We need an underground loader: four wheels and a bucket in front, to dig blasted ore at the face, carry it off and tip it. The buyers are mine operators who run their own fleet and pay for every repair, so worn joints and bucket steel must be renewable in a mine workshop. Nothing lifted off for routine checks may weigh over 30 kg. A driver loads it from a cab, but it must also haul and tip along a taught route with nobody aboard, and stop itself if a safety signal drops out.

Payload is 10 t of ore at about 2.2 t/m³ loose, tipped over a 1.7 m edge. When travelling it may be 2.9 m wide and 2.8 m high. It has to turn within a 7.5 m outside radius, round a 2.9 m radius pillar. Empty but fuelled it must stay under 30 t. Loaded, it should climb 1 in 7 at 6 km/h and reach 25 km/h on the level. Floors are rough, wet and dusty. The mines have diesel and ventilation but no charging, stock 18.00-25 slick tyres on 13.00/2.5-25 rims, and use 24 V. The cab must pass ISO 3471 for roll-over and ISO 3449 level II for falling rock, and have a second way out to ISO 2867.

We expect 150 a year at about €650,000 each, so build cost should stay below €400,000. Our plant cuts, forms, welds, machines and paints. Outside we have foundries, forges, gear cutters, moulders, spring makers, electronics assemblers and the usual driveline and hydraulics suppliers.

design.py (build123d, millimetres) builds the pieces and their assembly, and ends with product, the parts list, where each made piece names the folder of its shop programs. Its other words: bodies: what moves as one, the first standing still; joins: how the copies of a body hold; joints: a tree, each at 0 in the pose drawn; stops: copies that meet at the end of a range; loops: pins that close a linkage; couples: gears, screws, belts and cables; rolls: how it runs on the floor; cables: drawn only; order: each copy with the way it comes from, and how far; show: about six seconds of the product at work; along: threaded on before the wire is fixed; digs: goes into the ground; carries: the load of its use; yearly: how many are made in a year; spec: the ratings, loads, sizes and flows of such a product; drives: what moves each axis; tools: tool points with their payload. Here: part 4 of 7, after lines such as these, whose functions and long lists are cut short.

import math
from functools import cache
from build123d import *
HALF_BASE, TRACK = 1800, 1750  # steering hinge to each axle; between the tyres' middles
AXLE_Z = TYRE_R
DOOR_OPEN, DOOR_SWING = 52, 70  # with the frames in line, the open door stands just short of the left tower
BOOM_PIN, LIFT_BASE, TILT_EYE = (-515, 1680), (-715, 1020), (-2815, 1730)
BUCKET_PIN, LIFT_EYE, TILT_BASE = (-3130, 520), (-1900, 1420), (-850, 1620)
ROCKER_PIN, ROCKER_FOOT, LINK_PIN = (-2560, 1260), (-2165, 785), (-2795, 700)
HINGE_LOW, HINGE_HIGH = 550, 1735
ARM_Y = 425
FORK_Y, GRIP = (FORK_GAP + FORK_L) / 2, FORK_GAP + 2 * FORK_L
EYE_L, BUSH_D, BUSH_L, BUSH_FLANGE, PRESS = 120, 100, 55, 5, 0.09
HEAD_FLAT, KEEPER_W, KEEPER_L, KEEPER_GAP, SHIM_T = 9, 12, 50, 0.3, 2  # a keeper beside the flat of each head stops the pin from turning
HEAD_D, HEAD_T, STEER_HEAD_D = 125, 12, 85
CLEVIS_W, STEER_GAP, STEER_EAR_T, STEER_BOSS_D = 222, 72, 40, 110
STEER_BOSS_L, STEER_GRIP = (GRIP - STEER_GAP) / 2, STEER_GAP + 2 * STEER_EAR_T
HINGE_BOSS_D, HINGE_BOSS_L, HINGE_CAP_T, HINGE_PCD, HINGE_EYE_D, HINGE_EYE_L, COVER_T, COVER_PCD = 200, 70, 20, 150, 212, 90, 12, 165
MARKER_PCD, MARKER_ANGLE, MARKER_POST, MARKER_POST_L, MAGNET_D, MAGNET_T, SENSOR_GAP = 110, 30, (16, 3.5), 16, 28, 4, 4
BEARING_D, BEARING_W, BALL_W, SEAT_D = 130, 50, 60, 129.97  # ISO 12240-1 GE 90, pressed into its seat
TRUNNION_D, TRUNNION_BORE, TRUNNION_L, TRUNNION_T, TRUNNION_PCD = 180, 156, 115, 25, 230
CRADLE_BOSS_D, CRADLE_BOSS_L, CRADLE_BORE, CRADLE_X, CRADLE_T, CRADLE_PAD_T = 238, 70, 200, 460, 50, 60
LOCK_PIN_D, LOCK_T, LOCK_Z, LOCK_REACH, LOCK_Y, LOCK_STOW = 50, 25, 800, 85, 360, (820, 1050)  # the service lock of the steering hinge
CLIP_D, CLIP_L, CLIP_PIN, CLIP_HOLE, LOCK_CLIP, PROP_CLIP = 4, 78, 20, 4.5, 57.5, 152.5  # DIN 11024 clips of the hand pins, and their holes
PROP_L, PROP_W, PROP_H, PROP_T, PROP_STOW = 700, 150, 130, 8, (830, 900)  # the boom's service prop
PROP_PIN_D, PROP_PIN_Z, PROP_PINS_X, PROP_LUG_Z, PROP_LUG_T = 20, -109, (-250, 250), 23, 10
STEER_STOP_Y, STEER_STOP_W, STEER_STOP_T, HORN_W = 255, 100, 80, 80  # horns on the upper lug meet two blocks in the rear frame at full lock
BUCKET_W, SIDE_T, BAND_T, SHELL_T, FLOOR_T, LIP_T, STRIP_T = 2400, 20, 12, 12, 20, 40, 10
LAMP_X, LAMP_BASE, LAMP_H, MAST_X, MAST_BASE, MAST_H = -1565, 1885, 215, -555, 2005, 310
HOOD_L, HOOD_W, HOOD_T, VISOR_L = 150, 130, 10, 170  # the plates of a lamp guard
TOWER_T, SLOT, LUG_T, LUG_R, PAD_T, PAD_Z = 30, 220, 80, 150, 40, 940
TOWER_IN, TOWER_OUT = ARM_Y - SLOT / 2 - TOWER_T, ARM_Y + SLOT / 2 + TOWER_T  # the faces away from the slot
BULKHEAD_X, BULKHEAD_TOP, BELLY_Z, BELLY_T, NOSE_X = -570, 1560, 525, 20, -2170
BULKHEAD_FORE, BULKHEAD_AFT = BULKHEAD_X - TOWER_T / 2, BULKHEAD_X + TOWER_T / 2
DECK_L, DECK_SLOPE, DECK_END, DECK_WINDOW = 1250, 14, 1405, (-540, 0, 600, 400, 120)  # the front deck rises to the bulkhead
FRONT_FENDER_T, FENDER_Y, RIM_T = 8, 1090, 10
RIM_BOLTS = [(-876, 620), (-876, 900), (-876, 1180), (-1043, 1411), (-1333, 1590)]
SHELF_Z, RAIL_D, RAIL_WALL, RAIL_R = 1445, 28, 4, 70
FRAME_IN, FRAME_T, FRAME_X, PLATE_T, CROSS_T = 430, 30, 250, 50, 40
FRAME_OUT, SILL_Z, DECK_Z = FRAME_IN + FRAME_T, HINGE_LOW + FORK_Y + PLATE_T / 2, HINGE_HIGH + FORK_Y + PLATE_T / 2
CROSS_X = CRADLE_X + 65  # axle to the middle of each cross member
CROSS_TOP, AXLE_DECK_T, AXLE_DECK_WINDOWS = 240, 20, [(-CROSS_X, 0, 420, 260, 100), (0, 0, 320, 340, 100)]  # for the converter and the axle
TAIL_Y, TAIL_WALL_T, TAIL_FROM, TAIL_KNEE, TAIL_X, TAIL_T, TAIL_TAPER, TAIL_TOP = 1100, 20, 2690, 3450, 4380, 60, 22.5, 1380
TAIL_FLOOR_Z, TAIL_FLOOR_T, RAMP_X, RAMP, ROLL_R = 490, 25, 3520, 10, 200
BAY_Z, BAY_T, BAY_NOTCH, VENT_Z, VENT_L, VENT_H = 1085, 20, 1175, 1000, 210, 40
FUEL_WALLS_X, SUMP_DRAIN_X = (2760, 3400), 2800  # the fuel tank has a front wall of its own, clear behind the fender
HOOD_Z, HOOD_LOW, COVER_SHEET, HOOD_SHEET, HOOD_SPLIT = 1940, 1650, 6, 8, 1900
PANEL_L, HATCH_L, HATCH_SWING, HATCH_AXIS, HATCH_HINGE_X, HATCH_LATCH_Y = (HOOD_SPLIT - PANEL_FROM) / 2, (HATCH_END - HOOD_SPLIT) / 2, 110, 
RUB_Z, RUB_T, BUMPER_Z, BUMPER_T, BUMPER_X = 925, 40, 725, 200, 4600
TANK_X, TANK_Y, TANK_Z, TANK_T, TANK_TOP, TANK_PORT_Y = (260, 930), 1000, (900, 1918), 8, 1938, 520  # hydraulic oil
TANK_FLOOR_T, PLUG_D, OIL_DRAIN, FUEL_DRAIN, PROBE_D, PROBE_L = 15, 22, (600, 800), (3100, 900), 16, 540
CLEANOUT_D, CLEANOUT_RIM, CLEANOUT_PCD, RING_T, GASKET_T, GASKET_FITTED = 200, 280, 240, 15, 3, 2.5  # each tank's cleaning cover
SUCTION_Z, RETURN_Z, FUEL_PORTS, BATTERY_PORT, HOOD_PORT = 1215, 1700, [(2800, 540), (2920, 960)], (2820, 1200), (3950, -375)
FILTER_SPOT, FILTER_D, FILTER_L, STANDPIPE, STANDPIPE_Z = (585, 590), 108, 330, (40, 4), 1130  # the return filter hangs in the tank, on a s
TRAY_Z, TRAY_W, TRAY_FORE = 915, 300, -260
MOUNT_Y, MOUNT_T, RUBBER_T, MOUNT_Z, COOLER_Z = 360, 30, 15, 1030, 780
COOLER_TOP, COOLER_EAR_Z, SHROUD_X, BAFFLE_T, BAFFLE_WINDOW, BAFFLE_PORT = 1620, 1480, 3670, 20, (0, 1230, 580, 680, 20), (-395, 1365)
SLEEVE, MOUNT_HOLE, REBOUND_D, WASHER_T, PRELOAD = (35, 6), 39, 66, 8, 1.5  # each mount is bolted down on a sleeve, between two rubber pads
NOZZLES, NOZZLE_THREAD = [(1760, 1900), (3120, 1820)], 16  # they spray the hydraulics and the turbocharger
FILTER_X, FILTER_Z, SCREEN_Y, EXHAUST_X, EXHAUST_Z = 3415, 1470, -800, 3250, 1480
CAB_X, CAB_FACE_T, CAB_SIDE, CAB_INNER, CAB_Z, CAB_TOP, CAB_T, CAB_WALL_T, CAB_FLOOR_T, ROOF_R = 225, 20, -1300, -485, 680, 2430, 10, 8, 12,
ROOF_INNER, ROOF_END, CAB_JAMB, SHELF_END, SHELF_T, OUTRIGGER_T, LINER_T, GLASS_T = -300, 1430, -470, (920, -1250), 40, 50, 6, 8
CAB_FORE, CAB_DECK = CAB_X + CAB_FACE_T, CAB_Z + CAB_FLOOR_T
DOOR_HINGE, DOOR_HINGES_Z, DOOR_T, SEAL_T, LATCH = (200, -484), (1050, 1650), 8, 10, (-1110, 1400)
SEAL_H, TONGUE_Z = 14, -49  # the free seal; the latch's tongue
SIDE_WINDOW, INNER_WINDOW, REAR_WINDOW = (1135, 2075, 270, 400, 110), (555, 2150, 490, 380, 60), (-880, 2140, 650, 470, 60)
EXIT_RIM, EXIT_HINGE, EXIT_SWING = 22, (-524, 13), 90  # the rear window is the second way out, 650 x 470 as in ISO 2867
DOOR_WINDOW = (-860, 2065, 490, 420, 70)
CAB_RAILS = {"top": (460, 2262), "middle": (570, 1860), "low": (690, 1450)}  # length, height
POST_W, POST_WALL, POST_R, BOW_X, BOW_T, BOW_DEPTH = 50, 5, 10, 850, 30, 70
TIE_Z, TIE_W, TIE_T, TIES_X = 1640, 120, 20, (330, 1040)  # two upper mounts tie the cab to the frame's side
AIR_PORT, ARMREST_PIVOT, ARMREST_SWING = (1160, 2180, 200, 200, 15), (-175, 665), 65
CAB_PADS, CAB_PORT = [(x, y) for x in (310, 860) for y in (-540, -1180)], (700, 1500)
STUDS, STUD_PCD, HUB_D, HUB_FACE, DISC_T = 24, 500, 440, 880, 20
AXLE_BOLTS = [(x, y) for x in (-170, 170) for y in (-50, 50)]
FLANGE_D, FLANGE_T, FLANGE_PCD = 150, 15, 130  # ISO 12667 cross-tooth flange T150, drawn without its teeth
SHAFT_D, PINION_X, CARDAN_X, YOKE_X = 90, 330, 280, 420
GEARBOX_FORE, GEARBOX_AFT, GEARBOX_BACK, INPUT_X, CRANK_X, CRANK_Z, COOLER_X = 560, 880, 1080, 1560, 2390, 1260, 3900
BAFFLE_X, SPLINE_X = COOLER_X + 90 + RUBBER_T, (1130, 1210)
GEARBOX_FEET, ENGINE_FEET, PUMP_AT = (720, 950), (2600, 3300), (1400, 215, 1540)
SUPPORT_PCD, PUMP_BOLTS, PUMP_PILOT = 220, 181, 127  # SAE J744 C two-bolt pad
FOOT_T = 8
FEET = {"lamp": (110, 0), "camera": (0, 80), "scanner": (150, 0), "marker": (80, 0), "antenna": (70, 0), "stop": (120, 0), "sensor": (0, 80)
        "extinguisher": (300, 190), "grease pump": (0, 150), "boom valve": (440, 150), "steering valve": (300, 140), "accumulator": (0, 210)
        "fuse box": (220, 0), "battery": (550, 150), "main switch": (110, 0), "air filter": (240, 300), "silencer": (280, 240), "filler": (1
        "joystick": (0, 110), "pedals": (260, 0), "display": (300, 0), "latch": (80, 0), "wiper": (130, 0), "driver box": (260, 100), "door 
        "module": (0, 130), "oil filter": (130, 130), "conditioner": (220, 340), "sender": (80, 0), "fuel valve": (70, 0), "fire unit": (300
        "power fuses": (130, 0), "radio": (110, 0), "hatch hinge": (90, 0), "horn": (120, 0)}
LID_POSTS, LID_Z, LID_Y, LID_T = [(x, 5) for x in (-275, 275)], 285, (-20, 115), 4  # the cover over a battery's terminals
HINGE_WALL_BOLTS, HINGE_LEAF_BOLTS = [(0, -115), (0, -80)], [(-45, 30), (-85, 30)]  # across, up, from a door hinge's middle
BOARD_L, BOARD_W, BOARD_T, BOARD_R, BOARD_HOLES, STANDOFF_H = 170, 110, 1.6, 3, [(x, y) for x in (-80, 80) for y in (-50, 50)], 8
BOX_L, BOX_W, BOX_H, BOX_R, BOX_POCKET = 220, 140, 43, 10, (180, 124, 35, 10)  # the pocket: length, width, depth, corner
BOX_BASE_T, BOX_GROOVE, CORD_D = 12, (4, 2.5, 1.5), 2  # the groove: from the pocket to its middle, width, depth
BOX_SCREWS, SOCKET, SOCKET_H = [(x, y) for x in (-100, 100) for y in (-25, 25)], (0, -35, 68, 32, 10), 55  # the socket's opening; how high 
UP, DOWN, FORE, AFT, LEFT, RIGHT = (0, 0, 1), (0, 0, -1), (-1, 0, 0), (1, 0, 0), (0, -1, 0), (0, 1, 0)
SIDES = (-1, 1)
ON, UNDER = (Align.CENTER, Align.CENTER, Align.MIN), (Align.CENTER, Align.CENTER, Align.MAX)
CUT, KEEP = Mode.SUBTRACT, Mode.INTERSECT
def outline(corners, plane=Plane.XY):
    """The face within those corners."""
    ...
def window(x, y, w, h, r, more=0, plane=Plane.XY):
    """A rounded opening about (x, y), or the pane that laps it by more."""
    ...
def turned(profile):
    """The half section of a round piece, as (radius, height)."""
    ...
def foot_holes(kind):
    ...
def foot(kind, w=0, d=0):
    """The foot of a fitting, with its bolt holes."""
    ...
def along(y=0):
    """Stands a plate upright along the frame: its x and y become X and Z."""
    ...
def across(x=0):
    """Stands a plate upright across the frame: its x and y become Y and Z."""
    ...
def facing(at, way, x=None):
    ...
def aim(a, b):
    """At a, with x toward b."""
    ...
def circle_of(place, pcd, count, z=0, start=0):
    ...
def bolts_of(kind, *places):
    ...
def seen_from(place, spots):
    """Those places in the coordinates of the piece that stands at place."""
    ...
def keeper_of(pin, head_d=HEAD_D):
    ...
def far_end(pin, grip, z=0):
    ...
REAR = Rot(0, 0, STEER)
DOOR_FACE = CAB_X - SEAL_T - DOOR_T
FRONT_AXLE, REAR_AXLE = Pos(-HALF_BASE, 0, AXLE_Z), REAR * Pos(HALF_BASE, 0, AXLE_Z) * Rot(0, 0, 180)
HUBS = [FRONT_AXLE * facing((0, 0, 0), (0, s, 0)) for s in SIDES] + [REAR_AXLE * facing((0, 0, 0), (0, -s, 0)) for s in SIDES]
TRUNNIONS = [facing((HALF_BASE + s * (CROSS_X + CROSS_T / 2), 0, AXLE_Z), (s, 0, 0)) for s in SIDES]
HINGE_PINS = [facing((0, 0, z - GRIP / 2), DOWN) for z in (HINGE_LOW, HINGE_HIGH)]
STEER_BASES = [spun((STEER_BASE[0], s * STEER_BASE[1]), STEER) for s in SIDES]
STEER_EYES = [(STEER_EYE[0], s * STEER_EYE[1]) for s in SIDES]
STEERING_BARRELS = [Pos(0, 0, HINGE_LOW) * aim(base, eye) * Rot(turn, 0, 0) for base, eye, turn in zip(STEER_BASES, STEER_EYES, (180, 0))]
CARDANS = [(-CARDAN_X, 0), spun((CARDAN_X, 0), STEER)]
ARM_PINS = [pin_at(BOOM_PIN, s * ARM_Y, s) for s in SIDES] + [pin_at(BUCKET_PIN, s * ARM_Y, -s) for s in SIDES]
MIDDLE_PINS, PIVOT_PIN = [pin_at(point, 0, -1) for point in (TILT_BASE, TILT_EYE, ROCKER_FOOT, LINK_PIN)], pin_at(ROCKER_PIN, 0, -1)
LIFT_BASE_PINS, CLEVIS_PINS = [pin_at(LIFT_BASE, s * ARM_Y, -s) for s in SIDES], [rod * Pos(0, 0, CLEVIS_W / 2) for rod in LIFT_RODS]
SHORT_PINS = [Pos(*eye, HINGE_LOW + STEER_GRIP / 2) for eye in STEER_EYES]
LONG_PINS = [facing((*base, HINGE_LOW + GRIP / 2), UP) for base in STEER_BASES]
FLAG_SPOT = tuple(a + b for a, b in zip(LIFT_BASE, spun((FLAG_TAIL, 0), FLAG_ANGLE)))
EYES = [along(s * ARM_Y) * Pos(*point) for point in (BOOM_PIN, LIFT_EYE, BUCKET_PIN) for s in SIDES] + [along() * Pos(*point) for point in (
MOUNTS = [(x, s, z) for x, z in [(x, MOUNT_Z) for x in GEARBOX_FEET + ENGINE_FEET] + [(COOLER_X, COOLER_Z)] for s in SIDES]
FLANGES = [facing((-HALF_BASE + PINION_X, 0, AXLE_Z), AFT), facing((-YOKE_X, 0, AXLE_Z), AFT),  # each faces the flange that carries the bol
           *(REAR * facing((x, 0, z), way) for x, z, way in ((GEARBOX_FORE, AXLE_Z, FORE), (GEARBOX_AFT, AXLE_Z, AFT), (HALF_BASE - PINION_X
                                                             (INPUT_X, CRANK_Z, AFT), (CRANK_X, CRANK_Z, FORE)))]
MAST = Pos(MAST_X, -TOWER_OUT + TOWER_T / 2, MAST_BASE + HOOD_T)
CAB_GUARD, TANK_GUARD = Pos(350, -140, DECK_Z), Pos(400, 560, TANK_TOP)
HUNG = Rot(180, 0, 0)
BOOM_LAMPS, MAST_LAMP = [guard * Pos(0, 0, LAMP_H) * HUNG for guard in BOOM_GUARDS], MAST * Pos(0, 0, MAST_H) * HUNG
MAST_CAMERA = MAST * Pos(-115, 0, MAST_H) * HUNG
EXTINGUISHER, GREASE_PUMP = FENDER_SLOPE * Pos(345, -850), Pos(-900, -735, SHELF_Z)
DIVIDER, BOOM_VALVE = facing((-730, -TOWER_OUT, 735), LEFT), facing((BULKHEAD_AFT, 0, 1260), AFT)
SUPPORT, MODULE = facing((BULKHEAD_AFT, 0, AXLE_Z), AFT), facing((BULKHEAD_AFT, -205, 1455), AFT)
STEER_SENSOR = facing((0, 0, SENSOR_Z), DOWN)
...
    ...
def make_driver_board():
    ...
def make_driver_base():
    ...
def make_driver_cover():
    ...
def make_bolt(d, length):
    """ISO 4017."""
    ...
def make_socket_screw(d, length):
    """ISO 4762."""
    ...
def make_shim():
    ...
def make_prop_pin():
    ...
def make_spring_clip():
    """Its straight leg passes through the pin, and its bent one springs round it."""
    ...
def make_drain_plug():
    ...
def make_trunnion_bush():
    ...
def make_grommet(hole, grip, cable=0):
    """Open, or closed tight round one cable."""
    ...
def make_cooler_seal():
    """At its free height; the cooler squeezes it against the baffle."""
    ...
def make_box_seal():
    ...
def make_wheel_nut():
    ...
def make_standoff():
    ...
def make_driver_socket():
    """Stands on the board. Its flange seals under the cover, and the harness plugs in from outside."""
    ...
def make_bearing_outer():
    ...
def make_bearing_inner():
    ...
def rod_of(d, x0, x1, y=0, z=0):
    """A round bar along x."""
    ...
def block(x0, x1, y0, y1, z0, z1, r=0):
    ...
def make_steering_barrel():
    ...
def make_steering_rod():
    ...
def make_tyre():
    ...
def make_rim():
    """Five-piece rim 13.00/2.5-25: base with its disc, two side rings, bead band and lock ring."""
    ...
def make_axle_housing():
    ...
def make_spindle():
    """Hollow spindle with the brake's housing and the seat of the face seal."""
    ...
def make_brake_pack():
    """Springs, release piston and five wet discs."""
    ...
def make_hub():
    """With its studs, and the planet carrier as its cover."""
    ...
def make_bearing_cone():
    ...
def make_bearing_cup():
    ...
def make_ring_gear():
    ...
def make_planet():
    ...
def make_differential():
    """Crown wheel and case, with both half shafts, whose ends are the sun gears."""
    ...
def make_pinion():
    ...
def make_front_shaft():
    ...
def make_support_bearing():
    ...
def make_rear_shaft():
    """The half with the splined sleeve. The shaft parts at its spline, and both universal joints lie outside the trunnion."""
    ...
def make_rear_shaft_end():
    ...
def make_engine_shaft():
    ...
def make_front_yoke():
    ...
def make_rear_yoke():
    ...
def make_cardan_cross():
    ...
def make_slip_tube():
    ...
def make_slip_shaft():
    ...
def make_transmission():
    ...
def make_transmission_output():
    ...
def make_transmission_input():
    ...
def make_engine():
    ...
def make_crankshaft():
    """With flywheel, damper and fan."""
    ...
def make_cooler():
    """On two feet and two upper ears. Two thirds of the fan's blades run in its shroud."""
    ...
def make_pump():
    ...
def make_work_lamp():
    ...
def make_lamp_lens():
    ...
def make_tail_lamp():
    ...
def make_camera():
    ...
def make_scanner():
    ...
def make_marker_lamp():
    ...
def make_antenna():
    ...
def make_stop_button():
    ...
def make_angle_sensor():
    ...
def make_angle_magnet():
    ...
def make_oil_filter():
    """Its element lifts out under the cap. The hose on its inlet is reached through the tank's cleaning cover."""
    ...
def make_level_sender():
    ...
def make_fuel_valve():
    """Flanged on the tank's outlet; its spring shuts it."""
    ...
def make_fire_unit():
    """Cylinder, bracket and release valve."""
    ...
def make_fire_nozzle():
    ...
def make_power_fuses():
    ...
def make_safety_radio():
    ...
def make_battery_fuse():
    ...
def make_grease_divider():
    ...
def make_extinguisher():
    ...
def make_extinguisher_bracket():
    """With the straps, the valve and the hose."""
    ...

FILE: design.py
def make_grease_pump():
    with BuildPart() as part:
        extrude(foot("grease pump", w=100), FOOT_T)
        add(block(-45, 45, -52, 52, FOOT_T, 75, 8))
        with Locations(Pos(0, 0, 55) * Rot(0, 45, 0)):
            Cylinder(48, 200, align=ON)
            with Locations((0, 0, 200)):
                Box(115, 115, 45, align=ON)
    return part.part


def valve_bank(kind, sections, height):
    """Sections side by side, each with two solenoids."""
    w, d = FEET[kind]
    pitch = (w - 70) / sections
    with BuildPart() as part:
        extrude(foot(kind), FOOT_T)
        add([block(pitch * (k - sections / 2), pitch * (k + 1 - sections / 2), -d / 2 - 14, d / 2 + 14, FOOT_T, height, 6) for k in range(sections)])
        with Locations((0, 0, height)), GridLocations(pitch, d * 0.6, sections, 2):
            Cylinder(24, 70, align=ON)
    return part.part


def make_boom_valve():
    return valve_bank("boom valve", 4, 190)


def make_steering_valve():
    return valve_bank("steering valve", 3, 90)


def make_accumulator():
    with BuildPart() as part:
        extrude(foot("accumulator", w=120), FOOT_T)
        revolve(outline([(-195, 0), (195, 0), (195, 20), (170, 20), (170, 80, 55), (-170, 80, 55), (-170, 20), (-195, 20)], Plane.XY.offset(95)), Axis((0, 0, 95), AFT))
        add(block(-40, 40, -60, 60, FOOT_T, 60))
    return part.part


def make_computer():
    with BuildPart() as part:
        extrude(foot("computer"), FOOT_T)
        add([block(-120, 120, -84, 84, FOOT_T, 70, 8), *(block(-110, 110, y - 3, y + 3, 70, 88) for y in range(-70, 71, 20))])
    return part.part


def make_front_module():
    with BuildPart() as part:
        extrude(foot("module", w=90), FOOT_T)
        add(block(-45, 45, -50, 50, FOOT_T, 50, 8))
    return part.part


def make_fuse_box():
    with BuildPart() as part:
        extrude(foot("fuse box", d=160), FOOT_T)
        add(block(-90, 90, -80, 80, FOOT_T, 90, 12))
    return part.part


def make_battery():
    with BuildPart() as part:
        extrude(foot("battery", d=220), FOOT_T)
        add(block(-256.5, 256.5, -111.5, 111.5, FOOT_T, 225, 10))  # EN 50342-4 size B
        with Locations((-210, 60, 225), (210, 60, 225)):
            Cylinder(10, 20, align=ON)
        with Locations(*LID_POSTS):
            Cylinder(10, LID_Z, align=ON)
            with Locations((0, 0, LID_Z)):
                Hole(8 / 2, 18)
    return part.part


def make_main_switch():
    with BuildPart() as part:
        extrude(foot("main switch", d=80), FOOT_T)
        Cylinder(34, 26, align=ON)
        add(block(-8, 8, -38, 38, 26, 42, 3))
    return part.part


def make_air_filter():
    """On its stand, with the riser and the pre-cleaner's hat."""
    with BuildPart() as part:
        x, z, riser = FILTER_X - AIR_FILTER.position.X, FILTER_Z - BAY_Z, (-165, -115)
        extrude(foot("air filter"), FOOT_T)
        add(block(x - 80, x + 50, -110, 110, FOOT_T, z - 110, 10))
        with Locations(facing((x, 130, z), LEFT)):
            Cylinder(148, 340, align=ON)
        with Locations((*riser, z - 90)):
            Cylinder(90, 290, align=ON)
        revolve(turned([(0, 175), (110, 175), (175, 235, 20), (175, 300, 40), (60, 335, 100), (0, 335)]).moved(Pos(*riser, z)), Axis((*riser, 0), UP))
    return part.part


def make_filter_lid():
    with BuildPart() as part:
        revolve(turned([(0, 0), (158, 0), (158, 45, 20), (95, 45, 8), (88, 18), (0, 18)]), Axis.Z)
        add(block(-14, 14, -80, 80, 18, 48, 6))
    return part.part

def make_silencer():
    """With the oxidation catalyst and the tail pipe."""
    with BuildPart() as part:
        z = EXHAUST_Z - BAY_Z - 60
        extrude(foot("silencer"), FOOT_T)
        add([block(x - 15, x + 15, -90, 90, FOOT_T, z - 60) for x in (-90, 90)])
        revolve(outline([(-250, 0), (420, 0), (420, 50), (270, 50), (220, 135, 30), (-170, 135, 30), (-220, 48), (-250, 48)], Plane.XY.offset(z)), Axis((0, 0, z), AFT))
        add(rod_of(90, 260, 420, 0, z), mode=CUT)
    return part.part


def make_filler():
    with BuildPart() as part:
        extrude(foot("filler", d=120), FOOT_T)
        revolve(turned([(0, 0), (48, 0), (48, 40), (58, 40), (58, 75, 10), (0, 75)]), Axis.Z)
    return part.part


def make_seat():
    """On its suspension, facing across the machine."""
    with BuildPart() as part:
        extrude(foot("seat"), FOOT_T)
        add([block(-150, 150, -140, 140, FOOT_T, 380, 30), block(-215, 215, -170, 250, 380, 490, 60)])
        extrude(outline([(-150, 440), (-120, 720, 200), (-170, 1120, 40), (-160, 1290, 30), (-250, 1300, 30), (-250, 440, 20)], Plane.YZ), 200, both=True)
        add([block(205, 295, -200, 210, 640, 690, 20), block(-204, 290, -215, -155, 600, 690, 10), rod_of(20, -296, -200, *ARMREST_PIVOT), rod_of(30, -300, -295.5, *ARMREST_PIVOT)])
        add([block(s * 190, s * 235, -140, -70, 400, 490, 10) for s in SIDES])  # the lap belt's reel and buckle
        with Locations(*seen_from(SEAT, bolts_of("joystick", JOYSTICKS[1]))):
            Hole(8 / 2, 24)
    return part.part


def make_armrest():
    """On the door's side: it folds up out of the doorway with its joystick."""
    with BuildPart() as part:
        add(block(-295, -205, -200, 210, 640, 690, 20))
        add(rod_of(20.2, -296, -200, *ARMREST_PIVOT), mode=CUT)
        with Locations(*seen_from(SEAT, bolts_of("joystick", JOYSTICKS[0]))):
            Hole(8 / 2, 24)
    return part.part


def make_joystick():
    with BuildPart() as part:
        extrude(foot("joystick", w=70), FOOT_T)
        revolve(turned([(0, 0), (34, 0), (34, 20), (14, 60), (14, 85), (24, 130, 40), (22, 185, 15), (0, 185)]), Axis.Z)
    return part.part


def make_pedals():
    with BuildPart() as part:
        extrude(foot("pedals", d=120), FOOT_T)
        for x in (-105, 25):
            extrude(outline([(-60, FOOT_T), (50, FOOT_T), (40, 90), (85, 140), (72, 152), (-60, 25)], Plane.YZ.offset(x)), 80)
    return part.part


def make_display():
    with BuildPart() as part:
        extrude(foot("display", d=100), FOOT_T)
        add(block(-130, 130, -85, 85, FOOT_T, 55, 12))
        add(block(-105, 105, -65, 65, 53, 55, 3), mode=CUT)
    return part.part


def make_door_switch():
    with BuildPart() as part:
        extrude(foot("door switch"), FOOT_T)
        add(block(-14, 14, -20, 20, FOOT_T, 30, 3))
    return part.part


def make_wiper():
    with BuildPart() as part:
        extrude(foot("wiper", d=44), FOOT_T)
        add([block(-45, 45, -30, 24, FOOT_T, 70, 10), block(-8, 8, 0, 260, 30, 40), block(-4, 4, 110, 420, FOOT_T + 0.5, 31)])
    return part.part


def make_latch_housing():
    with BuildPart() as part:
        extrude(foot("latch", d=50), FOOT_T)
        revolve(turned([(0, -30), (15, -30), (15, 0), (22, 0), (22, 25), (0, 25)]), Axis.Z)
        Hole(14.2 / 2)
    return part.part


def make_latch_handle():
    with BuildPart() as part:
        revolve(turned([(0, TONGUE_Z + COVER_SHEET), (12, TONGUE_Z + COVER_SHEET), (12, -30.2), (7, -30.2), (7, 25.2), (18, 25.2), (18, 45, 4), (0, 45)]), Axis.Z)
        add([block(-11, 11, 0, 130, 30, 44, 8), block(-5, 5, -5, 5, TONGUE_Z + 0.5, TONGUE_Z + COVER_SHEET)])
        with Locations((0, 0, TONGUE_Z)):
            Hole(8 / 2, 20)
    return part.part


def make_hinge_post():
    """The half of a door hinge that is bolted to the cab, with the stop for the open door."""
    with BuildPart() as part:
        wall = CAB_X - DOOR_HINGE[0]
        face = DOOR_FACE - DOOR_HINGE[0]
        add([block(wall - FOOT_T, wall, -14, 14, -130, 0), block(0, wall, -12, 12, -55, 0), block(face - 16, face, -75, 0, -55, -5).rotate(Axis.Z, -DOOR_SWING)])
        revolve(turned([(0, -55), (12, -55), (12, 0), (6, 0), (6, 60.4), (10, 60.4), (10, 65), (0, 65)]), Axis.Z)
        with Locations(*[facing((wall, y, z), AFT) for y, z in HINGE_WALL_BOLTS]):
            Hole(9 / 2, FOOT_T)
    return part.part


def make_hinge_leaf():
    with BuildPart() as part:
        face = DOOR_FACE - DOOR_HINGE[0]
        add([block(face - FOOT_T, face, -100, 0, 0.2, 60.2), Solid.make_cylinder(12, 60, Plane.XY.offset(0.2))])
        Hole(12.2 / 2)
        with Locations(*[facing((face, y, z), AFT) for y, z in HINGE_LEAF_BOLTS]):
            Hole(9 / 2, FOOT_T)
    return part.part


def make_hatch_hinge_post():
    """About the hinge's axis; with the bar on which the open hatch rests, past upright."""
    with BuildPart() as part:
        extrude(foot("hatch hinge", d=46).moved(HATCH_FOOT), FOOT_T, dir=RIGHT)
        for x in (-30, 20.2):
            extrude(outline([(-12, -62), (12, -62), (27, 26), (8, 34), (-12, 0)], Plane.YZ.offset(x)), 9.8, dir=AFT)
        add([rod_of(12, -30, 30), block(-25, 25, -33, -18, -4, 8).rotate(Axis.X, -HATCH_SWING)])
    return part.part


def make_hatch_hinge_leaf():
    with BuildPart() as part:
        low = HOOD_Z + COVER_SHEET - HATCH_AXIS[1]
        add([block(-20, 20, -100, 0, low, low + FOOT_T), rod_of(26, -20, 20)])
        add(rod_of(12.2, -20, 20), mode=CUT)
    return part.part


def exit_knuckle(d, z0, z1, web=None):
    """A length of the exit window's hinge, with the web that ties it to frame or sash."""
    y, out = EXIT_HINGE
    return [Solid.make_cylinder(d / 2, z1 - z0, Plane((y, z0, out), z_dir=RIGHT)), *([block(y - 14, y, z0, z1, *web)] if web else [])]


def make_exit_frame():
    with BuildPart() as part:
        extrude(window(*REAR_WINDOW, more=EXIT_RIM) - window(*REAR_WINDOW), FOOT_T)
        for z in (REAR_WINDOW[1] - 130, REAR_WINDOW[1] + 130):
            add(exit_knuckle(14, z - 40, z - 20.2, (0, FOOT_T)) + exit_knuckle(14, z + 20.2, z + 40, (0, FOOT_T)) + exit_knuckle(6, z - 40, z + 40))
    return part.part


def make_exit_sash():
    """With the release lever inside the cab."""
    with BuildPart() as part:
        face, edge = Plane.XY.offset(FOOT_T + 0.2), REAR_WINDOW[0] - REAR_WINDOW[2] / 2
        extrude(window(*REAR_WINDOW, more=EXIT_RIM, plane=face) - window(*REAR_WINDOW, more=-30, plane=face), 6)
        add([block(edge + 10, edge + 28, REAR_WINDOW[1] - 15, REAR_WINDOW[1] + 15, -30, 10), block(edge + 10, edge + 28, REAR_WINDOW[1] - 15, REAR_WINDOW[1] + 120, -45, -30)])
        for z in (REAR_WINDOW[1] - 130, REAR_WINDOW[1] + 130):
            add(exit_knuckle(14, z - 20, z + 20, (FOOT_T + 0.2, FOOT_T + 6.2)))
            add(exit_knuckle(6.2, z - 20, z + 20), mode=CUT)
    return part.part


def pane(sizes):
    with BuildPart() as part:
        extrude(window(*sizes, more=15), GLASS_T)
    return part.part


def make_side_pane():
    return pane(SIDE_WINDOW)


def make_inner_pane():
    return pane(INNER_WINDOW)


def make_rear_pane():
    return pane(REAR_WINDOW)


def make_door_pane():
    return pane(DOOR_WINDOW)


# ================================================================ the machine
def copies(places, piece):
    return [place * piece for place in places]


def pair(y, more=Pos()):
    """Left and right places of an upright plate."""
    return [along(s * y) * more for s in SIDES]


def cheeks(*guards):
    return [guard * along(s * (HOOD_W - HOOD_T) / 2) for guard in guards for s in SIDES]


def on(frame, places):
    return [frame * place for place in places]


def forks(point, *middles):
    """Both bosses of each fork, with their shoulders outward."""
    return [facing((point[0], y + s * FORK_Y, point[1]), (0, s, 0)) for y in middles for s in SIDES]


ARMS = (-ARM_Y, ARM_Y)
TILT_ROD = along() * aim(TILT_EYE, TILT_BASE)
MIDSHIP = [Pos(0, 0, AXLE_Z) * aim(*ends) for ends in (CARDANS, CARDANS[::-1])]
BOARD = REAR * DRIVER_BOX * Pos(0, 0, BOX_BASE_T)
WORK_LAMPS = [*BOOM_LAMPS, MAST_LAMP, REAR * CAB_LAMP]
STEERING_PINS = [(pin, STEER_GRIP) for pin in SHORT_PINS] + [(pin, GRIP) for pin in LONG_PINS]
CAPPED_PINS = [(pin, GRIP) for pin in ARM_PINS + MIDDLE_PINS] + [(pin, CLEVIS_W) for pin in CLEVIS_PINS]
FLAGS = [along(s * (ARM_Y + GRIP / 2 + HEAD_T / 2)) * aim(LIFT_BASE, FLAG_SPOT) for s in SIDES]
HINGE_FACES = [place for pin in HINGE_PINS for place in (pin, far_end(pin, GRIP))]
HINGE_EYES = [Pos(0, 0, z) for z in (HINGE_LOW, HINGE_HIGH)]
HUB_BEARINGS = [hub * place for hub in HUBS for place in (Pos(0, 0, 680), Pos(0, 0, 933) * HUNG)]
FRONT_FITTINGS = [*bolts_of("lamp", MAST_LAMP), *bolts_of("camera", MAST_CAMERA), *bolts_of("extinguisher", EXTINGUISHER), *bolts_of("grease pump", GREASE_PUMP),
                  *bolts_of("divider", DIVIDER), *bolts_of("boom valve", BOOM_VALVE), *bolts_of("sensor", STEER_SENSOR), *bolts_of("module", MODULE)]
REAR_FITTINGS = [*bolts_of("lamp", CAB_LAMP, *TAIL_LAMPS), *bolts_of("scanner", FRONT_SCANNER, REAR_SCANNER), *bolts_of("camera", TANK_CAMERA, REAR_CAMERA),
                 *bolts_of("antenna", ANTENNA), *bolts_of("filler", OIL_FILLER, FUEL_FILLER), *bolts_of("oil filter", OIL_FILTER), *bolts_of("computer", COMPUTER),
                 *bolts_of("fuse box", FUSE_BOX), *bolts_of("steering valve", STEERING_VALVE), *bolts_of("accumulator", *ACCUMULATORS), *bolts_of("battery", *BATTERIES),
                 *bolts_of("main switch", MAIN_SWITCH), *bolts_of("air filter", AIR_FILTER), *bolts_of("silencer", SILENCER), *bolts_of("stop", TAIL_STOP),
                 *bolts_of("marker", TAIL_MARKER), *bolts_of("sender", *SENDERS), *bolts_of("fuel valve", FUEL_VALVE), *bolts_of("fire unit", FIRE_UNIT),
                 *bolts_of("power fuses", POWER_FUSES), *bolts_of("radio", SAFETY_RADIO), *bolts_of("hatch hinge", *[place * HATCH_FOOT for place in HATCH_HINGES]),
                 *[battery * Pos(*post, LID_Z + LID_T) for battery in BATTERIES for post in LID_POSTS]]
CAB_FITTINGS = [*bolts_of("seat", SEAT), *bolts_of("joystick", *JOYSTICKS), *bolts_of("pedals", PEDALS), *bolts_of("display", DISPLAY), *bolts_of("stop", CAB_STOP),
                *bolts_of("marker", STATUS_LAMP, ROOF_MARKER), *bolts_of("door switch", DOOR_SWITCH), *WALL_HINGE_BOLTS, *bolts_of("conditioner", CONDITIONER)]
DOOR_FITTINGS = [*bolts_of("latch", LATCH_PLACE), *bolts_of("wiper", WIPER), *DOOR_HINGE_BOLTS]
MOUNT_SPOTS = [Pos(x, s * MOUNT_Y, z) * Rot(0, 0, 90 - 90 * s) for x, s, z in MOUNTS]
CAB_SPOTS = [Pos(*spot, CAB_Z - RUBBER_T) for spot in CAB_PADS]
MOUNT_TOPS, CAB_TOPS = ([REAR * spot * Pos(0, 0, RUBBER_T + foot_t) for spot in spots] for spots, foot_t in ((MOUNT_SPOTS + COOLER_TIES, MOUNT_T), (CAB_SPOTS, CAB_FLOOR_T)))
ON_PAD, ON_WASHER = Pos(0, 0, RUBBER_T - PRELOAD), Pos(0, 0, RUBBER_T - PRELOAD + WASHER_T)
SPACER_SEATS = [eye * Rot(turn, 0, 0) * Pos(0, 0, BALL_W / 2) for eye in HINGE_EYES for turn in (0, 180)]
EYE_FACES, ROCKER_FACES = ([eye * Rot(turn, 0, 0) * Pos(0, 0, EYE_L / 2) for eye in eyes for turn in (0, 180)] for eyes in (EYES, [along() * Pos(*ROCKER_PIN)]))
MARKER = REAR * HINGE_FACES[3] * Pos(0, 0, HINGE_CAP_T) * Rot(0, 0, MARKER_ANGLE)
TIE_TOPS = [REAR * tie * Pos(0, 0, TIE_GAP + CAB_WALL_T + TIE_T) for tie in CAB_TIES]
RAIL_STARTS = {name: REAR * along(CAB_SIDE) * Pos(CAB_FORE + 15, height) for name, (_, height) in CAB_RAILS.items()}

if __name__ == "__main__":
    side_y, shell_y, fender_y = BUCKET_W / 2 + SIDE_T, (BUCKET_W / 2 + TOWER_OUT) / 2, (FENDER_Y + TOWER_OUT) / 2
    assembly = Compound(children=[
        # front frame
        along(TOWER_T / 2 - TOWER_OUT) * make_left_tower_plate(),  # Left tower plate-1
        *copies(pair(TOWER_IN + TOWER_T / 2), make_inner_tower_plate()),  # Inner tower plate
        along(TOWER_OUT - TOWER_T / 2) * make_right_tower_plate(),  # Right tower plate-1
        Pos(0, 0, BELLY_Z) * make_front_belly(),  # Front belly-1
        across(BULKHEAD_X) * make_front_bulkhead(),  # Front bulkhead-1
        *copies([across(BULKHEAD_X) * Pos(y, 0) for y in ARMS], make_tower_back()),  # Tower back
        *copies([Pos(-HALF_BASE, y, PAD_Z) for y in ARMS], make_axle_pad()),  # Axle pad
        *copies([Pos(0, y, PAD_Z + PAD_T) for y in ARMS], make_boom_stop()),  # Boom stop
        Pos(BULKHEAD_FORE, 0, DECK_END) * Rot(0, -DECK_SLOPE, 0) * make_front_deck(),  # Front deck-1
        Pos(0, 0, HINGE_LOW) * make_lower_lug(),  # Lower lug-1
        *copies([Pos(0, s * ARM_Y, HINGE_LOW + k * (STEER_GAP + STEER_EAR_T) / 2) * Rot(90 - 90 * s, 0, 0) for s in SIDES for k in SIDES], make_steering_ear()),  # Steering ear
        *copies(pair(FORK_Y), make_spine_plate()),  # Spine plate
        Pos(0, 0, HINGE_HIGH) * make_upper_lug(),  # Upper lug-1
        *copies(HINGE_EYES, make_hinge_eye()),  # Hinge eye
        *copies(forks(BOOM_PIN, *ARMS) + forks(LIFT_BASE, *ARMS), make_fork_boss()),  # Fork boss
        *copies(forks(TILT_BASE, 0), make_middle_boss()),  # Middle boss
        *copies([facing((FLAG_SPOT[0], s * TOWER_OUT, FLAG_SPOT[1]), (0, s, 0)) for s in SIDES], make_flag_spacer()),  # Flag spacer
        along(-fender_y) * make_left_fender(),  # Left fender-1
        along(fender_y) * make_right_fender(),  # Right fender-1
        *copies(pair(FENDER_Y + RIM_T / 2), make_fender_rim()),  # Fender rim
        Pos(0, 0, SHELF_Z) * make_pump_shelf(),  # Pump shelf-1
        across(-860) * make_shelf_gusset(),  # Shelf gusset-1
        along(-TOWER_OUT - 40) * make_handrail(),  # Handrail-1
        along(MAST.position.Y) * make_mast_post(),  # Mast post-1
        MAST * make_lamp_foot(),  # Lamp foot-1
        *copies(cheeks(MAST), make_mast_cheek()),  # Mast cheek
        MAST * Pos(0, 0, MAST_H) * make_mast_roof(),  # Mast roof-1
        along() * make_sensor_arm(),  # Sensor arm-1
        Pos(BULKHEAD_AFT, ARM_Y, LOCK_Z) * make_lock_lug(),  # Lock lug-1
        *copies([PROP * Pos(x, 0, PROP_PIN_Z) * along(s * (PROP_W / 2 - PROP_T - PROP_LUG_T / 2 - 0.5)) for x in PROP_PINS_X for s in SIDES], make_prop_lug()),  # Prop lug
        *copies([keeper_of(pin) for pin in ARM_PINS[:2] + MIDDLE_PINS[:1] + LIFT_BASE_PINS] + [keeper_of(pin, STEER_HEAD_D) for pin in SHORT_PINS], make_pin_keeper()),  # Pin keeper
        # hinge bearings
        *copies(HINGE_EYES, make_bearing_outer()),  # Hinge bearing outer ring
        *copies(HINGE_EYES, make_bearing_inner()),  # Hinge bearing inner ring
        *copies([eye * Pos(0, 0, HINGE_EYE_L / 2) for eye in HINGE_EYES], make_bearing_cover()),  # Bearing cover
        *copies([bolt for eye in HINGE_EYES for bolt in circle_of(eye, COVER_PCD, 6, HINGE_EYE_L / 2 + COVER_T)], make_bolt(10, 30)),  # Bolt M10x30
        *copies(SPACER_SEATS, make_bearing_spacer()),  # Bearing spacer
        *copies([seat * Pos(0, 0, (GRIP - BALL_W) / 2 - SHIM_T) for seat in SPACER_SEATS], make_shim()),  # Shim
        # axles and wheels
        *copies([FRONT_AXLE, REAR_AXLE], make_axle_housing()),  # Axle housing
        *copies(HUBS, make_spindle()),  # Spindle
        *copies(HUBS, make_brake_pack()),  # Brake pack
        *copies(HUBS, make_ring_gear()),  # Ring gear
        *copies(HUB_BEARINGS, make_bearing_cone()),  # Hub bearing cone
        *copies(HUB_BEARINGS, make_bearing_cup()),  # Hub bearing cup
        *copies(HUBS, make_hub()),  # Hub
        *copies([spot for hub in HUBS for spot in circle_of(hub, 210, 3)], make_planet()),  # Planet
        *copies([FRONT_AXLE, REAR_AXLE], make_differential()),  # Differential
        *copies([FRONT_AXLE, REAR_AXLE], make_pinion()),  # Pinion
        *copies([axle * Pos(x, y + k, PAD_Z - AXLE_Z - 40) * HUNG for axle in (FRONT_AXLE, REAR_AXLE) for y in ARMS for x, k in AXLE_BOLTS], make_bolt(24, 80)),  # Bolt M24x80
        *copies([hub * Pos(0, 0, TRACK / 2) for hub in HUBS], make_rim()),  # Rim
        *copies([hub * Pos(0, 0, TRACK / 2) for hub in HUBS], make_tyre()),  # Tyre
        *copies([nut for hub in HUBS for nut in circle_of(hub, STUD_PCD, STUDS, HUB_FACE + DISC_T)], make_wheel_nut()),  # Wheel nut
        # shafts
        Pos(0, 0, AXLE_Z) * make_front_shaft(),  # Front shaft-1
        SUPPORT * make_support_bearing(),  # Support bearing-1
        Pos(*CARDANS[0], AXLE_Z) * Rot(0, 0, 180) * make_front_yoke(),  # Front yoke-1
        *copies(MIDSHIP, make_cardan_cross()),  # Cardan cross
        MIDSHIP[0] * Rot(90, 0, 0) * make_slip_tube(),  # Slip tube-1
        MIDSHIP[1] * Rot(90, 0, 0) * make_slip_shaft(),  # Slip shaft-1
        REAR * Pos(CARDAN_X, 0, AXLE_Z) * make_rear_yoke(),  # Rear yoke-1
        REAR * Pos(0, 0, AXLE_Z) * make_rear_shaft(),  # Rear shaft-1
        REAR * Pos(0, 0, AXLE_Z) * make_rear_shaft_end(),  # Rear shaft end-1
        REAR * Pos(0, 0, CRANK_Z) * make_engine_shaft(),  # Engine shaft-1
        *copies([bolt for flange in FLANGES for bolt in circle_of(flange, FLANGE_PCD, 4, FLANGE_T, 45)], make_bolt(12, 30)),  # Bolt M12x30
        *copies(circle_of(SUPPORT, SUPPORT_PCD, 4, FLANGE_T, 45), make_bolt(12, 40)),  # Bolt M12x40
        BOOM_VALVE * make_boom_valve(),  # Boom valve-1
        MODULE * make_front_module(),  # Front module-1
        DIVIDER * make_grease_divider(),  # Grease divider-1
        GREASE_PUMP * make_grease_pump(),  # Grease pump-1
        EXTINGUISHER * make_extinguisher_bracket(),  # Extinguisher bracket-1
        EXTINGUISHER * make_extinguisher(),  # Extinguisher-1
        along(-TOWER_OUT) * make_upper_type_plate(),  # Upper type plate-1
        along(-TOWER_OUT) * make_lower_type_plate(),  # Lower type plate-1
        PROP * make_boom_prop(),  # Boom prop-1
        *copies(PROP_PINS, make_prop_pin()),  # Prop pin
        *copies([pin * Pos(0, 0, -PROP_CLIP) * Rot(0, 0, turn) for pin, turn in zip(PROP_PINS, (0, 180))], make_spring_clip()),  # Spring clip
        MAST_CAMERA * make_camera(),  # Camera-1
        *copies(pair(FENDER_Y + 1.5 * RIM_T), make_fender_edge()),  # Fender edge
        *copies([facing((x, s * (FENDER_Y + 2 * RIM_T), z), (0, s, 0)) for s in SIDES for x, z in RIM_BOLTS], make_bolt(8, 20)),  # Bolt M8x20
        # lamps and sensor
        STEER_SENSOR * make_angle_sensor(),  # Angle sensor-1
        *copies(WORK_LAMPS, make_work_lamp()),  # Work lamp
        *copies(WORK_LAMPS, make_lamp_lens()),  # Lamp lens
        *copies(FRONT_FITTINGS + bolts_of("lamp", *BOOM_LAMPS), make_bolt(8, 16)),  # Bolt M8x16
        # rear frame
        REAR * along(-FRAME_IN - FRAME_T / 2) * make_left_frame_side(),  # Left frame side-1
        REAR * along(FRAME_IN + FRAME_T / 2) * make_right_frame_side(),  # Right frame side-1
        *copies(on(REAR, pair(FRAME_IN + FRAME_T / 2)), make_tail_side()),  # Tail side
        *copies([REAR * Pos(0, 0, HINGE_LOW + s * FORK_Y) for s in SIDES], make_lower_hinge_plate()),  # Lower hinge plate
        *copies([REAR * Pos(0, 0, HINGE_HIGH + s * FORK_Y) for s in SIDES], make_upper_hinge_plate()),  # Upper hinge plate
        *copies([REAR * across(FRAME_X - CROSS_T / 2) * Pos(0, z) for z in (HINGE_LOW, HINGE_HIGH)], make_hinge_web()),  # Hinge web
        *copies([REAR * across(FRAME_X - CROSS_T) * Pos(s * STEER_STOP_Y, HINGE_HIGH) for s in SIDES], make_steering_stop()),  # Steering stop
        REAR * along() * Pos(0, HINGE_LOW) * make_keel(),  # Keel-1
        REAR * across(FRAME_X + SIDE_T / 2) * make_rear_bulkhead(),  # Rear bulkhead-1
        *copies([REAR * across(HALF_BASE + s * CROSS_X) * Pos(0, AXLE_Z) for s in SIDES], make_cross_member()),  # Cross member
        REAR * Pos(HALF_BASE, 0, AXLE_Z + CROSS_TOP) * make_axle_deck(),  # Axle deck-1
        *copies(on(REAR, HINGE_FACES), make_hinge_boss()),  # Hinge boss
        *copies([facing((*base, HINGE_LOW + s * GRIP / 2), (0, 0, s)) for base in STEER_BASES for s in SIDES], make_steering_boss()),  # Steering boss
        REAR * make_tail_floor(),  # Tail floor-1
        REAR * across(TAIL_X + TAIL_T / 2) * make_tail_plate(),  # Tail plate-1
        *copies(on(REAR, pair((TAIL_Y + FRAME_OUT) / 2)), make_rear_fender()),  # Rear fender
        *copies(on(REAR, pair(TAIL_Y + RIM_T / 2)), make_rear_fender_rim()),  # Rear fender rim
        REAR * make_left_tail_wall(),  # Left tail wall-1
        REAR * make_right_tail_wall(),  # Right tail wall-1
        *copies([REAR * across(x) for x in FUEL_WALLS_X], make_fuel_tank_wall()),  # Fuel tank wall
        REAR * across(BAFFLE_X) * make_baffle(),  # Baffle-1
        REAR * Pos(0, 0, BAY_Z) * make_left_deck(),  # Left deck-1
        REAR * Pos(0, 0, BAY_Z) * make_right_deck(),  # Right deck-1

        REAR * along(-TAIL_Y) * Pos(2830, 575) * make_wall_plate(),  # Wall plate-1
        REAR * Pos(0, 0, BUMPER_Z) * make_bumper(),  # Bumper-1
        *copies([REAR * Pos(0, 0, RUB_Z) * Rot(turn, 0, 0) for turn in (0, 180)], make_rub_rail()),  # Rub rail
        REAR * Pos(BUMPER_X, 0, BUMPER_Z) * along() * make_tow_eye(),  # Tow eye-1
        *copies(on(REAR, MOUNT_SPOTS), make_mount_bracket()),  # Mount bracket
        REAR * across(FILTER_SPOT[0]) * make_standpipe(),  # Standpipe-1
        REAR * Pos(0, 0, TANK_Z[0] - TANK_FLOOR_T) * make_tank_floor(),  # Tank floor-1
        REAR * Pos(0, 0, TANK_Z[0]) * make_tank_wall(),  # Tank wall-1
        REAR * Pos(0, 0, TANK_Z[1]) * make_tank_top(),  # Tank top-1
        REAR * CLEANOUTS[0] * Pos(0, 0, -RING_T) * make_cover_ring(),  # Cover ring-1
        REAR * facing((TANK_X[1], TANK_PORT_Y, SUCTION_Z), AFT) * make_suction_spigot(),  # Suction spigot-1
        REAR * facing((TANK_X[1], TANK_PORT_Y, RETURN_Z), AFT) * make_return_spigot(),  # Return spigot-1
        REAR * facing((FUEL_PORTS[1][0], FRAME_OUT, FUEL_PORTS[1][1]), LEFT) * make_fuel_spigot(),  # Fuel spigot-1
        REAR * Pos(FRAME_X, LOCK_Y, LOCK_Z) * Rot(0, 0, 180) * make_lock_lug(),  # Lock lug-2
        *copies(on(REAR, LOCK_RESTS), make_lock_lug()),  # Lock lug
        *copies([keeper_of(pin, STEER_HEAD_D) for pin in LONG_PINS], make_pin_keeper()),  # Pin keeper
        REAR * Pos(0, 0, TRAY_Z) * make_hose_tray(),  # Hose tray-1
        REAR * along() * make_hose_post(),  # Hose post-1
        REAR * across(FRAME_X - SIDE_T) * make_hose_bracket(),  # Hose bracket-1
        *copies([REAR * latch * Pos(0, 0, TONGUE_Z + COVER_SHEET + 0.1) * along(-FRAME_IN - HATCH_LATCH_Y) for latch in HATCH_LATCHES], make_hatch_keeper()),  # Hatch keeper
        REAR * Pos(0, 0, CAB_Z - RUBBER_T) * make_cab_shelf(),  # Cab shelf-1
        REAR * across(SHELF_END[0]) * make_outrigger(),  # Outrigger-1
        REAR * across(FRAME_X + 50) * Pos(-880, CAB_Z - RUBBER_T - SHELF_T) * make_step(),  # Step-1
        REAR * along(-900) * Pos(2890, TAIL_FLOOR_Z - TAIL_FLOOR_T) * make_tail_step(),  # Tail step-1
        *copies(on(REAR, pair(-SCREEN_Y)), make_filter_screen()),  # Filter screen
        *copies(on(REAR, cheeks(CAB_GUARD, TANK_GUARD)), make_mast_cheek()),  # Mast cheek
        REAR * CAB_GUARD * Pos(0, 0, MAST_H) * make_lamp_roof(),  # Lamp roof-1
        REAR * TANK_GUARD * Pos(0, 0, MAST_H) * make_scanner_roof(),  # Scanner roof-1
        # cradle
        *copies([REAR * across(HALF_BASE + s * CRADLE_X) * Pos(0, AXLE_Z) for s in SIDES], make_cradle_end()),  # Cradle end
        *copies([REAR * Pos(HALF_BASE, y, PAD_Z) for y in ARMS], make_cradle_pad()),  # Cradle pad
        *copies([REAR * facing((HALF_BASE + s * CRADLE_X, 0, AXLE_Z), (s, 0, 0)) for s in SIDES], make_cradle_boss()),  # Cradle boss
        *copies([REAR * facing((HALF_BASE + s * (CRADLE_X + CRADLE_BOSS_L / 2), 0, AXLE_Z), (s, 0, 0)) for s in SIDES], make_trunnion_bush()),  # Trunnion bush
        # power unit and fittings
        *copies(on(REAR, TRUNNIONS), make_trunnion()),  # Trunnion
        *copies([bolt for place in TRUNNIONS for bolt in circle_of(REAR * place, TRUNNION_PCD, 8, TRUNNION_T)], make_bolt(16, 60)),  # Bolt M16x60
        *copies(on(REAR, MOUNT_SPOTS + COOLER_TIES), make_rubber_pad()),  # Rubber pad
        *copies(on(REAR, MOUNT_SPOTS + COOLER_TIES), make_mount_sleeve()),  # Mount sleeve
        REAR * make_transmission(),  # Transmission-1
        REAR * Pos(0, 0, AXLE_Z) * make_transmission_output(),  # Transmission output-1
        REAR * Pos(0, 0, CRANK_Z) * make_transmission_input(),  # Transmission input-1
        REAR * make_engine(),  # Engine-1
        REAR * Pos(0, 0, CRANK_Z) * make_crankshaft(),  # Crankshaft-1
        REAR * make_cooler(),  # Cooler-1
        REAR * across(BAFFLE_X) * make_cooler_seal(),  # Cooler seal-1
        *copies(MOUNT_TOPS, make_rebound_pad()),  # Rebound pad
        *copies([top * ON_PAD for top in MOUNT_TOPS], make_mount_washer()),  # Mount washer
        *copies([top * ON_WASHER for top in MOUNT_TOPS], make_bolt(20, 90)),  # Bolt M20x90
        REAR * facing(PUMP_AT, AFT) * make_pump(),  # Pump-1
        *copies([REAR * facing(PUMP_AT, AFT) * Pos(s * PUMP_BOLTS / 2, 0, FLANGE_T + 1) for s in SIDES], make_bolt(16, 40)),  # Bolt M16x40
        REAR * OIL_FILTER * make_oil_filter(),  # Oil filter-1
        *copies(on(REAR, CLEANOUTS), make_cover_gasket()),  # Cover gasket
        *copies([REAR * place * Pos(0, 0, GASKET_FITTED) for place in CLEANOUTS], make_tank_cover()),  # Tank cover
        *copies([bolt for place in CLEANOUTS for bolt in circle_of(REAR * place, CLEANOUT_PCD, 8, GASKET_FITTED + TANK_T)], make_bolt(8, 20)),  # Bolt M8x20
        *copies(on(REAR, DRAINS), make_drain_plug()),  # Drain plug
        *copies(on(REAR, SENDERS), make_level_sender()),  # Level sender
        REAR * FUEL_VALVE * make_fuel_valve(),  # Fuel valve-1
        REAR * FIRE_UNIT * make_fire_unit(),  # Fire unit-1
        *copies([REAR * facing((x, FRAME_OUT, z), RIGHT) for x, z in NOZZLES], make_fire_nozzle()),  # Fire nozzle
        REAR * LOCK_PINS[0] * Pos(0, 0, -LOCK_T) * Rot(0, 0, 90) * make_lock_bar(),  # Lock bar-1
        *copies(on(REAR, LOCK_PINS), make_lock_pin()),  # Lock pin
        *copies([REAR * pin * Pos(0, 0, -LOCK_CLIP) * Rot(0, 0, 180) for pin in LOCK_PINS], make_spring_clip()),  # Spring clip
        *copies([REAR * facing((x, s * FRAME_IN, z), (0, -s, 0)) for s, (x, z) in ((-1, BATTERY_PORT), (-1, CAB_PORT), (1, BATTERY_PORT))], make_grommet(100, FRAME_T)),  # Frame grommet
        REAR * STEERING_VALVE * make_steering_valve(),  # Steering valve-1
        *copies(on(REAR, ACCUMULATORS), make_accumulator()),  # Accumulator
        REAR * COMPUTER * make_computer(),  # Computer-1
        REAR * FUSE_BOX * make_fuse_box(),  # Fuse box-1
        *copies(on(REAR, BATTERIES), make_battery()),  # Battery
        *copies([REAR * battery * Pos(s * 210, 60, 227) for battery, s in zip(BATTERIES, (1, -1))], make_battery_fuse()),  # Battery fuse
        *copies([REAR * battery * Pos(0, 0, LID_Z) for battery in BATTERIES], make_battery_cover()),  # Battery cover
        REAR * POWER_FUSES * make_power_fuses(),  # Power fuses-1
        REAR * MAIN_SWITCH * make_main_switch(),  # Main switch-1
        REAR * AIR_FILTER * make_air_filter(),  # Air filter-1
        REAR * facing((FILTER_X, AIR_FILTER.position.Y - 210, FILTER_Z), LEFT) * make_filter_lid(),  # Filter lid-1
        REAR * SILENCER * make_silencer(),  # Silencer-1
        *copies(on(REAR, [OIL_FILLER, FUEL_FILLER]), make_filler()),  # Filler
        REAR * ANTENNA * make_antenna(),  # Antenna-1
        *copies(on(REAR, TAIL_LAMPS), make_tail_lamp()),  # Tail lamp
        REAR * TAIL_STOP * make_stop_button(),  # Stop button-1
        REAR * TAIL_MARKER * make_marker_lamp(),  # Marker lamp-1
        # valve driver
        REAR * DRIVER_BOX * make_driver_base(),  # Driver base-1
        *copies([BOARD * Pos(*hole) for hole in BOARD_HOLES], make_standoff()),  # Standoff
        BOARD * Pos(0, 0, STANDOFF_H) * make_driver_board(),  # Driver board-1
        BOARD * make_driver_socket(),  # Driver socket-1
        *copies([BOARD * Pos(*hole, STANDOFF_H + BOARD_T) for hole in BOARD_HOLES], make_socket_screw(3, 6)),  # Screw M3x6
        BOARD * make_box_seal(),  # Box seal-1
        BOARD * make_driver_cover(),  # Driver cover-1
        *copies([BOARD * Pos(*spot, BOX_H) for spot in BOX_SCREWS], make_socket_screw(5, 50)),  # Screw M5x50
        # hoods and what stands on them
        *copies([BOARD * Pos(*hole) for hole in foot_holes("driver box")], make_bolt(8, 20)),  # Bolt M8x20
        *copies(on(REAR, PANELS), make_front_cover()),  # Front cover
        *copies(on(REAR, HATCHES), make_engine_hatch()),  # Engine hatch
        *copies(on(REAR, HATCH_HINGES), make_hatch_hinge_post()),  # Hatch hinge post
        *copies(on(REAR, HATCH_HINGES), make_hatch_hinge_leaf()),  # Hatch hinge leaf
        REAR * make_engine_hood(),  # Engine hood-1
        *copies(on(REAR, [Pos(*HOOD_PORT, HOOD_LOW + HOOD_SHEET), facing((BAFFLE_X, *BAFFLE_PORT), FORE)]), make_grommet(40, HOOD_SHEET)),  # Hood grommet
        REAR * SAFETY_RADIO * make_safety_radio(),  # Safety radio-1
        *copies(on(REAR, COVER_BOLTS + HOOD_BOLTS), make_bolt(10, 30)),  # Bolt M10x30
        *copies(on(REAR, [FRONT_SCANNER, REAR_SCANNER]), make_scanner()),  # Scanner
        *copies(on(REAR, [TANK_CAMERA, REAR_CAMERA]), make_camera()),  # Camera
        *copies(on(REAR, REAR_FITTINGS), make_bolt(8, 16)),  # Bolt M8x16
        # steering
        *copies(on(REAR, HINGE_PINS), make_hinge_pin()),  # Hinge pin
        *copies(on(REAR, HINGE_FACES[1::2]), make_hinge_cap()),  # Hinge cap
        *copies([bolt for face in HINGE_FACES for bolt in circle_of(REAR * face, HINGE_PCD, 6, HINGE_CAP_T)], make_bolt(12, 40)),  # Bolt M12x40
        *copies([REAR * face * Pos(0, 0, HINGE_CAP_T) for face in HINGE_FACES[1::2]], make_bolt(20, 50)),  # Bolt M20x50
        *copies(circle_of(MARKER, MARKER_PCD, 2), make_marker_post()),  # Marker post
        MARKER * Pos(0, 0, MARKER_POST_L) * make_marker_bar(),  # Marker bar-1
        *copies(circle_of(MARKER, MARKER_PCD, 2, MARKER_POST_L + MAGNET_T), make_bolt(8, 35)),  # Bolt M8x35
        MARKER * Pos(0, 0, MARKER_POST_L) * make_angle_magnet(),  # Angle magnet-1
        *copies(STEERING_BARRELS, make_steering_barrel()),  # Steering barrel
        *copies([Pos(0, 0, HINGE_LOW) * aim(*ends) for ends in zip(STEER_EYES, STEER_BASES)], make_steering_rod()),  # Steering rod
        *copies(SHORT_PINS, make_steering_eye_pin()),  # Steering eye pin
        *copies(LONG_PINS, make_steering_base_pin()),  # Steering base pin
        *copies([far_end(*pin) for pin in STEERING_PINS], make_steering_cap()),  # Steering cap
        *copies([far_end(*pin, HEAD_T) for pin in STEERING_PINS], make_bolt(20, 40)),  # Bolt M20x40
        *copies(on(REAR, CAB_SPOTS), make_rubber_pad()),  # Rubber pad
        *copies(on(REAR, CAB_SPOTS), make_cab_sleeve()),  # Cab sleeve
        *copies(on(REAR, CAB_TIES), make_tie_pad()),  # Tie pad
        *copies(on(REAR, CAB_TIES), make_tie_sleeve()),  # Tie sleeve
        *copies(CAB_TOPS + TIE_TOPS, make_rebound_pad()),  # Rebound pad
        *copies([top * ON_PAD for top in CAB_TOPS + TIE_TOPS], make_mount_washer()),  # Mount washer
        *copies([top * ON_WASHER for top in CAB_TOPS], make_bolt(20, 70)),  # Bolt M20x70
        *copies([top * ON_WASHER for top in TIE_TOPS], make_bolt(20, 100)),  # Bolt M20x100
        # cab
        REAR * Pos(0, 0, CAB_Z) * make_cab_floor(),  # Cab floor-1
        REAR * make_cab_shell(),  # Cab shell-1
        *copies([REAR * Pos(x, CAB_SIDE + CAB_T + POST_W / 2, CAB_DECK) for x in (CAB_FORE + POST_W / 2, BOW_X)], make_cab_post()),  # Cab post
